**Hand-over after the visit: plug-in contact for a 12 kV breaker truck**

The customer builds withdrawable vacuum circuit breakers for indoor switchgear. He needs a tulip contact: a socket that stays on the breaker's contact arm and grips a fixed round stud as the truck is racked in. Six go on each breaker. He wants 30,000 contacts a year.

**Must mate with**
- Stud: 35 mm diameter, entering 15 to 25 mm, up to 2 mm off the axis.
- Contact arm: 35 mm head, with a 30 mm neck behind it. The contact must stay on the arm when the truck is withdrawn.

**Electrical duty**
- 630 A continuous at 50 Hz, losing no more than 8 W when worn.
- 20 kA for 4 s and a 50 kA peak, without welding. It never switches current.
- The customer's contact box insulates it. He wants no sharp edges facing outward.
- Type tests to IEC 62271-200, in his panel.

**Handling**
- Drag on the greased stud: 100 N at most per contact.
- One fitter must be able to push it onto the arm with 250 N or less. A fitting tool is allowed. Worn contacts are replaced whole.

**Room**
- Inside a 90 mm bore with the stud in, even off centre.
- 70 mm long at most.
- 0.8 kg at most, as it hangs on the end of the arm.

**Surroundings:** indoor air up to 40 °C, some dust, greased at service.

**Our side:** we make electrical pressings and wire parts. Strip and sheet come in stock thicknesses only, and a punched hole must be at least 1.5 times the sheet thickness.

# The design

**What the stud and the fault ask for**

The stud may stand 2 mm off the axis, so whatever grips it must give by more than that and still press. At the other end the contact has to open from a 30 mm neck to a 35 mm head once, when it is fitted. The fault peak decides how the current is divided, because a contact spot that gets too hot welds.

The simplest tulip is a slotted copper sleeve that springs by itself. Say its wall is 4.2 mm, to carry the fault, and its tongues are 60 mm long, about all that the 70 mm limit allows. Lifting a tip by 2.7 mm then gives 1.5 × 120,000 × 4.2 × 2.7 / 60² = 570 MPa. Hard copper yields near 300. So copper carries the current, steel springs do the pressing, and the fingers are separate.

How many fingers? With 24, each takes 50,000 / 24 = 2,080 A at the peak. A silver spot pressed with 18 N has a resistance of about ρ/2 × √(πH/F) = 0.8e-8 × √(π × 7e8 / 18) = 88 µΩ, so it sees 0.18 V. Silver melts at 0.37 V. Six heavy jaws with the same total force would put four times the current through spots of half the resistance. That doubles the voltage to about 0.37 V and leaves no margin. I take 24 fingers.

The force has a ceiling too. At a friction of 0.15, the 100 N drag limit allows 100 / (24 × 0.15) = 28 N per nose. I aim for 18 N.

**Fingers in pairs**

The fingers stand in 12 pairs at 30 degrees, each pair sharing one slot in a support ring. With 24 single slots, the tooth between slots would be only 4.3 mm wide where the posts stand, too narrow for a 4.8 mm post. With pairs it is 8.5 mm.

The rear noses limit the thickness. They close to a 27.4 mm bore, where 3.04 mm strip leaves about 0.8 mm between neighbouring pairs at the worst play. At 3.5 mm the pairs would touch at that play.

Each finger is a flat blank of hard ETP copper, 60 mm long, stamped in a close die because the cut edge is the contact face. It is then tumbled, polished and plated with 8 µm of silver. The front nose has a 5 mm radius and sits 9.5 mm inside the mouth, so it is past the stud's tip even at 15 mm of entry. A 45 degree slope leads to it from a mouth about 49 mm wide. The free bore is 33.6 mm, so a centred stud lifts each nose by 0.7 mm. The rear nose has a 4.5 mm radius and no lead-in, and it lifts 1.3 mm on the neck.

The narrowest section lies between the ring notch and a spring seat, about 8.0 mm. Then 24 × 8.0 × 3.04 = 584 mm², or 1.1 A/mm² at 630 A. At 20 kA it is 34 A/mm², which heats the copper by 25 to 30 K in 4 s.

**A cage that carries no current**

Something has to space the fingers and stop them closing too far when the stud is out. A slotted sleeve machined from solid would do it, but it needs 12 slots cut in each of 30,000 pieces and it shuts off the air between the pairs. Two identical stamped rings on three posts do the same job.

The rings are 304 stainless, 1.52 mm thick, 70 mm across with a 40 mm bore. That bore leaves 0.5 mm beside a stud 2 mm off centre. Bore, slots and rivet holes come from one stroke of a compound die, so they agree. The slot floors, at a radius of 24.5 mm, are the fingers' stop. A slot is 6.48 mm wide for a 6.08 mm pair.

The posts are annealed 304 rod with turned tails riveted over the rings. Austenitic rings and posts avoid closing a magnetic loop round the phase.

Lengthwise, each finger holds the cage by a notch astride the front ring, with 0.5 mm of play on each face. The stud's drag runs along the fingers to the arm and bypasses the cage.

**Four springs, and the push over the head**

Garter springs lie in round seats in the fingers' backs, two at each end. The wire is 1.2 mm stainless spring steel 301 in 6 mm coils, 138 of them. The rate is 70,000 × 1.2⁴ / (8 × 4.8³ × 138) = 1.19 N/mm. Stretched from 197 to 220 mm, a spring pulls 27 N. With stud and arm in place the four pull 32 to 37 N, which gives about 18 N at each front nose and 17 N at each rear one.

Fitting is the hard case. The rear noses can't climb a bare head, so the fitter sets a greased cone on it, 10 degrees a side and no wider than the head. The fingers rock on the front ring, and each rear nose presses with about 21 N. The push is 24 × 21 × 0.34 = 170 N, or about 200 N with poorer grease.

The rearmost spring then pulls 27 + 1.19 × 2π × 3.8 = 55 to 56 N. That is about 555 MPa of shear in the coils and 980 MPa of bending in the hooks. I allow 650 and 1,020 before they take a set. One spring at each end, of 1.43 mm wire to give the same force, would reach about 650 in the coils and 1,100 in the hooks, so two it is.

**Putting it together**

1. Stand the posts in the rear ring, lay on the front ring with the slots in line, and rivet all six tails.
2. Push the fingers in radially, with a cup to hold them.
3. Stretch the two inner springs round them and link the hooks, then the two outer ones, with the joints staggered in gaps between pairs.
4. Work the contact on a test stud and measure bore, drag and resistance.

Nothing is bought complete. The springs are sorted by load.

**Check against the brief**

- **Stud, 15 to 25 mm entry, 2 mm off axis:** met for size. The nose lifts 2.7 mm and the notch keeps 0.8 mm on the front ring, part of which is its rounded edge. An offset stud first presses on one side and the contact must tilt on the arm to share the load; current sharing there is to be tested.
- **Stays on the arm:** to be tested on the customer's arm. If the head's edge has a 2 mm radius, the rear noses hold about 700 N, against 65 N of drag.
- **Loss, 8 W worn:** to be tested. New, I expect about 9 µΩ and 3.5 W; worn, an estimated 15 µΩ and 6 W.
- **20 kA for 4 s, 50 kA peak:** to be tested. The sums give 30 K at most and 0.18 V.
- **IEC 62271-200, in air at 40 °C:** to be tested in the panel, temperature rise included.
- **Some dust, greased at service:** not shown. Drag and resistance are to be measured with dusty grease, and again after cleaning and regreasing.
- **No sharp edges outward:** the fingers and rings are tumbled round. The cut wire ends at the spring hooks are to be tested in the box.
- **Drag, 100 N:** met while sliding on the stud and on withdrawal, 24 × 18 × 0.15 = 65 N. Missed for a moment on racking in, while the noses climb the stud's tip: about 24 × 14 × 0.80 = 270 N if the tip's edge has a 3 mm radius. Before release the front noses need a flatter lead-in and a wider free bore, so that the climb is lower and stays within 100 N, on an offset stud too, with the noses past the stud's tip at 15 mm of entry. That peak is to be tested. The model doesn't have these changes yet: it still has the 45 degree lead-in and the 33.6 mm free bore.
- **Fitting push, 250 N:** met, 170 to 200 N with the cone.
- **Replaced whole:** to be tested. The hooked noses won't let go by hand, so the fitter needs a tool that spreads them, no wider than the head.
- **90 mm bore:** met. It is 76 mm over the springs at rest and reaches a radius of about 41 mm on one side with the stud off centre.
- **70 mm long, 0.8 kg:** met, 60 mm and 0.66 kg. Each extra millimetre of finger depth would add about 39 g, so I stop at a back radius of 34 mm.
- **30,000 a year:** the stamped and wire parts suit it. Not costed.
- **Stock thicknesses, holes 1.5 times the sheet:** met, with 3.04 mm strip, 1.52 mm sheet and rivet holes of 2.6 / 1.52 = 1.7 times. The finger's notch is open, so it isn't a hole, but at 0.8 times the strip our press shop must agree to it before release.

The weak spots are still open. The spring hooks have only 4% in hand during fitting, so a wider cone would ruin them. The tolerances of wire, hooks and head must be worked out against that 4% before release, and the hooks redrawn for less bending if they use it up. The notch is 2.5 mm wide in 3 mm strip, which makes a slender punch. And the push of racking in must be taken by the arm behind its neck, so I need that length from the customer.

design.py (build123d, millimetres) builds the pieces and their assembly, and ends with product, the parts list, where each made piece names the folder of its shop programs. Its other words: bodies: what moves as one, the first standing still; joins: how the copies of a body hold; joints: a tree, each at 0 in the pose drawn; holds_by: the pair that keeps a setting, or hand, or load; flexible: thin and springy; stops: copies that meet at the end of a range; order: each copy with the way it comes from, and how far; show: about six seconds of the product at work; set: formed after fitting; bends: pressed aside as the other moves; part_of: the larger machine; in_place: wound, tied or threaded where it sits; yearly: how many are made in a year; spec: the ratings, loads, sizes and flows of such a product; tools: tool points with their payload.

FILE: design.py
"""Bundled-spring tulip contact, 24 fingers, 630 A. It stands on its rear end; the stud enters from above."""
from math import degrees, pi, sqrt

from build123d import *


STUD_D = 35  # mate: tulip 35 on fixed contact 35
NOSE_LIFT = 0.7  # a centred stud spreads each nose so far
OFF_CENTRE = 2  # the stud may enter so far off the axis
ARM_HEAD_D = 35  # mate: the breaker's contact arm, pushed in with 200 N behind a greased fitting cone of 10 degrees a side
ARM_NECK_D = 30  # the rear noses close on it behind the head
PAIRS = 12

# Support ring
RING_D = 70
RING_BORE = 40
RING_T = 1.52  # stock sheet
REAR_RING_Z = 1.5
FRONT_RING_Z = 40.5
SLOT_FLOOR = 24.5  # radius on which the fingers rest
SLOT_PLAY = 0.2  # for each finger of a pair; it opens the seam between them
TOOTH_R = 0.8

# Contact finger: radii from the axis, heights from the rear end
FINGER_T = 3.04  # stock strip; its tumbled edges are drawn square
LENGTH = 60
BACK = 34
SHANK = 21.3
MOUTH = 24.2
NOSE = STUD_D / 2 - NOSE_LIFT
NOSE_R = 5
APEX = NOSE - NOSE_R * (sqrt(2) - 1)  # where the nose's two 45 degree flanks meet
NOSE_Z = LENGTH - (MOUTH - APEX)
HOOK = 13.7  # the rear nose closes behind the head of the breaker's contact arm
HOOK_Z = 13.3
HOOK_R = 4.5
END_PLAY = 0.5  # between a ring's face and the finger
CORNER_R = 1.5
EDGE_R = 0.5
SEAT_R = 3.2
SEAT_Z = (8, 17, 45.5, 54.5)

# Garter spring, of austenitic spring wire EN 10270-3 1.4310, 1850 MPa, stress relieved
WIRE_D = 1.2
WIRE_SIDES = 24  # the wire is round; its section is drawn within 0.005
COIL_D = 6
GARTER_R = 35
COILS = 138
COIL_STEP = 2.5  # degrees round the contact from coil to coil
FITTED_LENGTH = 2 * pi * GARTER_R
# It pulls 27 N at rest and 32 to 37 N in service, where each nose presses with 17 to 18 N.
# Over the arm's head it pulls 56 N: 53% of the wire's strength in the hooks, 30% in the coils.
FREE_LENGTH = 197
FREE_STEP = COIL_STEP - degrees((FITTED_LENGTH - FREE_LENGTH) / GARTER_R) / COILS
LOOP = [(-0.4, 3.5, 2.1), (-1.5, 1.4, 1.6), (1.4, 1.7, -1.7)]  # ends of an open hook's three arcs, from the joint; its throat is 2 wide
JOINT_ANGLES = (165, 345, 260, 80)  # staggered, and turned up to 5 degrees so that a coil bears on every finger

# Post
POSTS = 3  # evenly spaced
POST_D = 4.8
POST_R = 29
POST_ANGLE = 105
POST_L = FRONT_RING_Z - REAR_RING_Z - RING_T
SHOULDER_R = 0.2
TAIL_D = 2.5
TAIL_HOLE = 2.6
HEAD_D = 3.8
HEAD_H = 1.2
HEAD_R = 1


def make_contact_finger():
    heel_z = REAR_RING_Z + RING_T + END_PLAY
    corners = {
        (BACK, 0): CORNER_R,
        (BACK, LENGTH): CORNER_R,
        (MOUTH, LENGTH): CORNER_R,
        (APEX, NOSE_Z): NOSE_R,
        (SHANK, NOSE_Z - (SHANK - APEX)): CORNER_R,
        (SHANK, HOOK_Z): CORNER_R,
        (HOOK, HOOK_Z): HOOK_R,
        (HOOK, heel_z): HOOK_R,
        (SLOT_FLOOR, heel_z): EDGE_R,
        (SLOT_FLOOR, 0): CORNER_R,
    }
    with BuildPart() as finger:
        with BuildSketch(Plane.XZ) as outline:
            with BuildLine():
                FilletPolyline(*corners, radius=list(corners.values()), close=True)
            make_face()
            # Notch astride the front ring, deeper than the finger ever lifts
            with Locations((SLOT_FLOOR, FRONT_RING_Z + RING_T / 2)):
                Rectangle(SLOT_FLOOR, RING_T + 2 * END_PLAY, align=(Align.MAX, Align.CENTER), mode=Mode.SUBTRACT)
            fillet(outline.vertices(Select.LAST), EDGE_R)
            # Spring seats
            with Locations([(GARTER_R - COIL_D / 2 + SEAT_R, z) for z in SEAT_Z]):
                Circle(SEAT_R, mode=Mode.SUBTRACT)
            fillet(outline.vertices(Select.LAST), EDGE_R)
        extrude(amount=FINGER_T / 2, both=True)
    return finger.part


def make_support_ring():
    with BuildPart() as ring:
        with BuildSketch() as blank:
            Circle(RING_D / 2)
            with PolarLocations(SLOT_FLOOR, PAIRS):
                Rectangle(RING_D, 2 * (FINGER_T + SLOT_PLAY), align=(Align.MIN, Align.CENTER), mode=Mode.SUBTRACT)
            fillet(blank.vertices().group_by(SortBy.DISTANCE)[-1], TOOTH_R)
            fillet(blank.vertices().group_by(SortBy.DISTANCE)[0], SLOT_PLAY)
            Circle(RING_BORE / 2, mode=Mode.SUBTRACT)
            with PolarLocations(POST_R, POSTS, POST_ANGLE):
                Circle(TAIL_HOLE / 2, mode=Mode.SUBTRACT)
        extrude(amount=RING_T)
    return ring.part


def make_post():
    """Shouldered spacer, with both tails riveted over the rings."""
    with BuildPart() as post:
        Cylinder(POST_D / 2, POST_L)
        fillet(post.edges().filter_by(GeomType.CIRCLE), SHOULDER_R)
        Cylinder(TAIL_D / 2, POST_L + 2 * RING_T)
        with Locations([(0, 0, end * (POST_L / 2 + RING_T + HEAD_H / 2)) for end in (-1, 1)]):
            Cylinder(HEAD_D / 2, HEAD_H)
        rims = post.edges().sort_by(Axis.Z)
        fillet([rims[0], rims[-1]], HEAD_R)
    return post.part


def spring_arcs(step):
    """Centre line of the wire from tip to tip, half a coil to an arc, with the coils step degrees apart."""
    coil_r = (COIL_D - WIRE_D) / 2
    points = [Vector(GARTER_R + coil_r * (-1) ** i, 0).rotate(Axis.Z, 180 - i * step / 2) for i in range(COILS + 1)]
    points += [Vector(GARTER_R + x, y, z).rotate(Axis.Z, (COIL_STEP - step) * COILS / 2) for x, y, z in LOOP]
    half, heading = [], Vector(0, 0, 1)
    for start, end in zip(points, points[1:]):
        half.append(Edge.make_tangent_arc(start, heading, end))
        heading = half[-1] % 1
    return [arc.rotate(Axis.X, 180).reversed() for arc in half[::-1]] + half


def make_garter_spring():
    """Extension spring, stretched round the fingers until its hooks link on the x axis."""
    arcs = spring_arcs(COIL_STEP)
    with BuildPart() as spring:
        with BuildSketch(Plane(arcs[0] @ 0, z_dir=arcs[0] % 0)):
            RegularPolygon(WIRE_D / 2, WIRE_SIDES)
        sweep(path=Wire(arcs), clean=False)
    return spring.part


FINGER_PLACES = [place * Pos(0, side * (FINGER_T + SLOT_PLAY) / 2) for place in PolarLocations(0, PAIRS) for side in (-1, 1)]

if __name__ == "__main__":
    finger, ring, post, spring = make_contact_finger(), make_support_ring(), make_post(), make_garter_spring()
    assembly = Compound(children=[
        Pos(0, 0, REAR_RING_Z) * ring,  # Support ring-1
        Pos(0, 0, FRONT_RING_Z) * ring,  # Support ring-2
        *[Pos(0, 0, FRONT_RING_Z - POST_L / 2) * place * post for place in PolarLocations(POST_R, POSTS, POST_ANGLE)],  # Post
        *[place * finger for place in FINGER_PLACES],  # Contact finger
        *[Pos(0, 0, z) * Rot(0, 0, angle) * spring for z, angle in zip(SEAT_Z, JOINT_ANGLES)],  # Garter spring
    ])

# The stud rocks each finger outward on its tail; the springs bring it back onto the front ring.
SEATED, WIDEST = (round(degrees(lift / (NOSE_Z - REAR_RING_Z)), 1) for lift in (NOSE_LIFT, NOSE_LIFT + OFF_CENTRE))
FINGERS = {n: Plane(place) for n, place in enumerate(FINGER_PLACES, 1)}
POST_NAMES = [f"Post-{n + 1}" for n in range(POSTS)]


def spread(angle, aside=0):
    """All fingers rock by angle; a stud that stands toward +x adds aside there."""
    return {"move": {f"rock {n}": round(max(0, angle + aside * place.x_dir.X), 2) for n, place in FINGERS.items()}, "seconds": 1.2}


product = {
    "name": "Bundled-spring tulip contact, 24 fingers, 630 A",
    "yearly": 30000,
    "part_of": "withdrawable vacuum circuit breaker",
    "pieces": {
        "Contact finger": {"folder": "contact_finger", "material": "copper ETP", "finish": "silver"},
        "Support ring": {"folder": "support_ring", "material": "stainless steel 304", "finish": "stainless steel"},
        "Post": {"folder": "post", "material": "stainless steel 304", "finish": "stainless steel", "set": True},
        "Garter spring": {"folder": "garter_spring", "material": "stainless spring steel 301", "finish": "stainless steel",
                          "flexible": True, "set": True},
    },
    "bodies": {"cage": ["Support ring-1", "Support ring-2", *POST_NAMES], **{f"finger {n}": [f"Contact finger-{n}"] for n in FINGERS}},
    "joins": [[name, f"Support ring-{n}", "stake"] for name in POST_NAMES for n in (1, 2)],
    # A finger has no pin and floats in its slots: its rear nose also lifts, 3.8 over the arm's head and 1.3 on its neck
    "joints": [{"name": f"rock {n}", "type": "hinge", "on": "cage", "moves": f"finger {n}",
                "at": place.from_local_coords((SLOT_FLOOR, 0, REAR_RING_Z)), "axis": place.y_dir,
                "range": [0, WIDEST], "holds_by": "load"} for n, place in FINGERS.items()],
    "stops": [{"joint": f"rock {n}", "at": 0, "between": [f"Contact finger-{n}", "Support ring-2"]} for n in FINGERS],
    # The rearmost spring, which keeps the tails on their pivots, stretches a little too
    "bends": [[f"Garter spring-{s}", f"Contact finger-{n}"] for s in (2, 3, 4) for n in FINGERS],
    "order": [
        {"put": ["Support ring-1"]},
        {"put": POST_NAMES, "from": [0, 0, 1], "travel": 10},
        {"put": ["Support ring-2"], "from": [0, 0, 1], "travel": 10},  # then all six tails are riveted
        *[{"put": [f"Contact finger-{n}"], "from": place.x_dir, "travel": 25} for n, place in FINGERS.items()],  # a cup holds them meanwhile
        *[{"put": [f"Garter spring-{s}"], "in_place": "wound"} for s in (2, 3, 1, 4)],  # laid round the fingers, stretched and hooked
    ],
    "show": [spread(SEATED), spread(0), spread(SEATED, WIDEST - SEATED), spread(SEATED), spread(0)],
    "spec": {"mates": [["Contact finger-1", f"tulip {STUD_D}", [0, 0, LENGTH], [0, 0, 1]],
                       ["Contact finger-1", f"contact arm, head {ARM_HEAD_D}, neck {ARM_NECK_D}", [0, 0, 0], [0, 0, -1]]],
             "swap": {"pull": [0, 0, 1], "grip": "Contact finger-1", "release": "spread the rear noses", "live": False, "tools": True},  # the tool grips all fingers
             "volts": 12000, "amps": 630, "hz": 50, "ka": 20, "bil_kv": 75, "watts_lost": 6,  # loss when worn, 3.5 when new; the switchgear insulates it
             "size": [2 * GARTER_R + COIL_D, 2 * GARTER_R + COIL_D, LENGTH], "grams": 660},
}
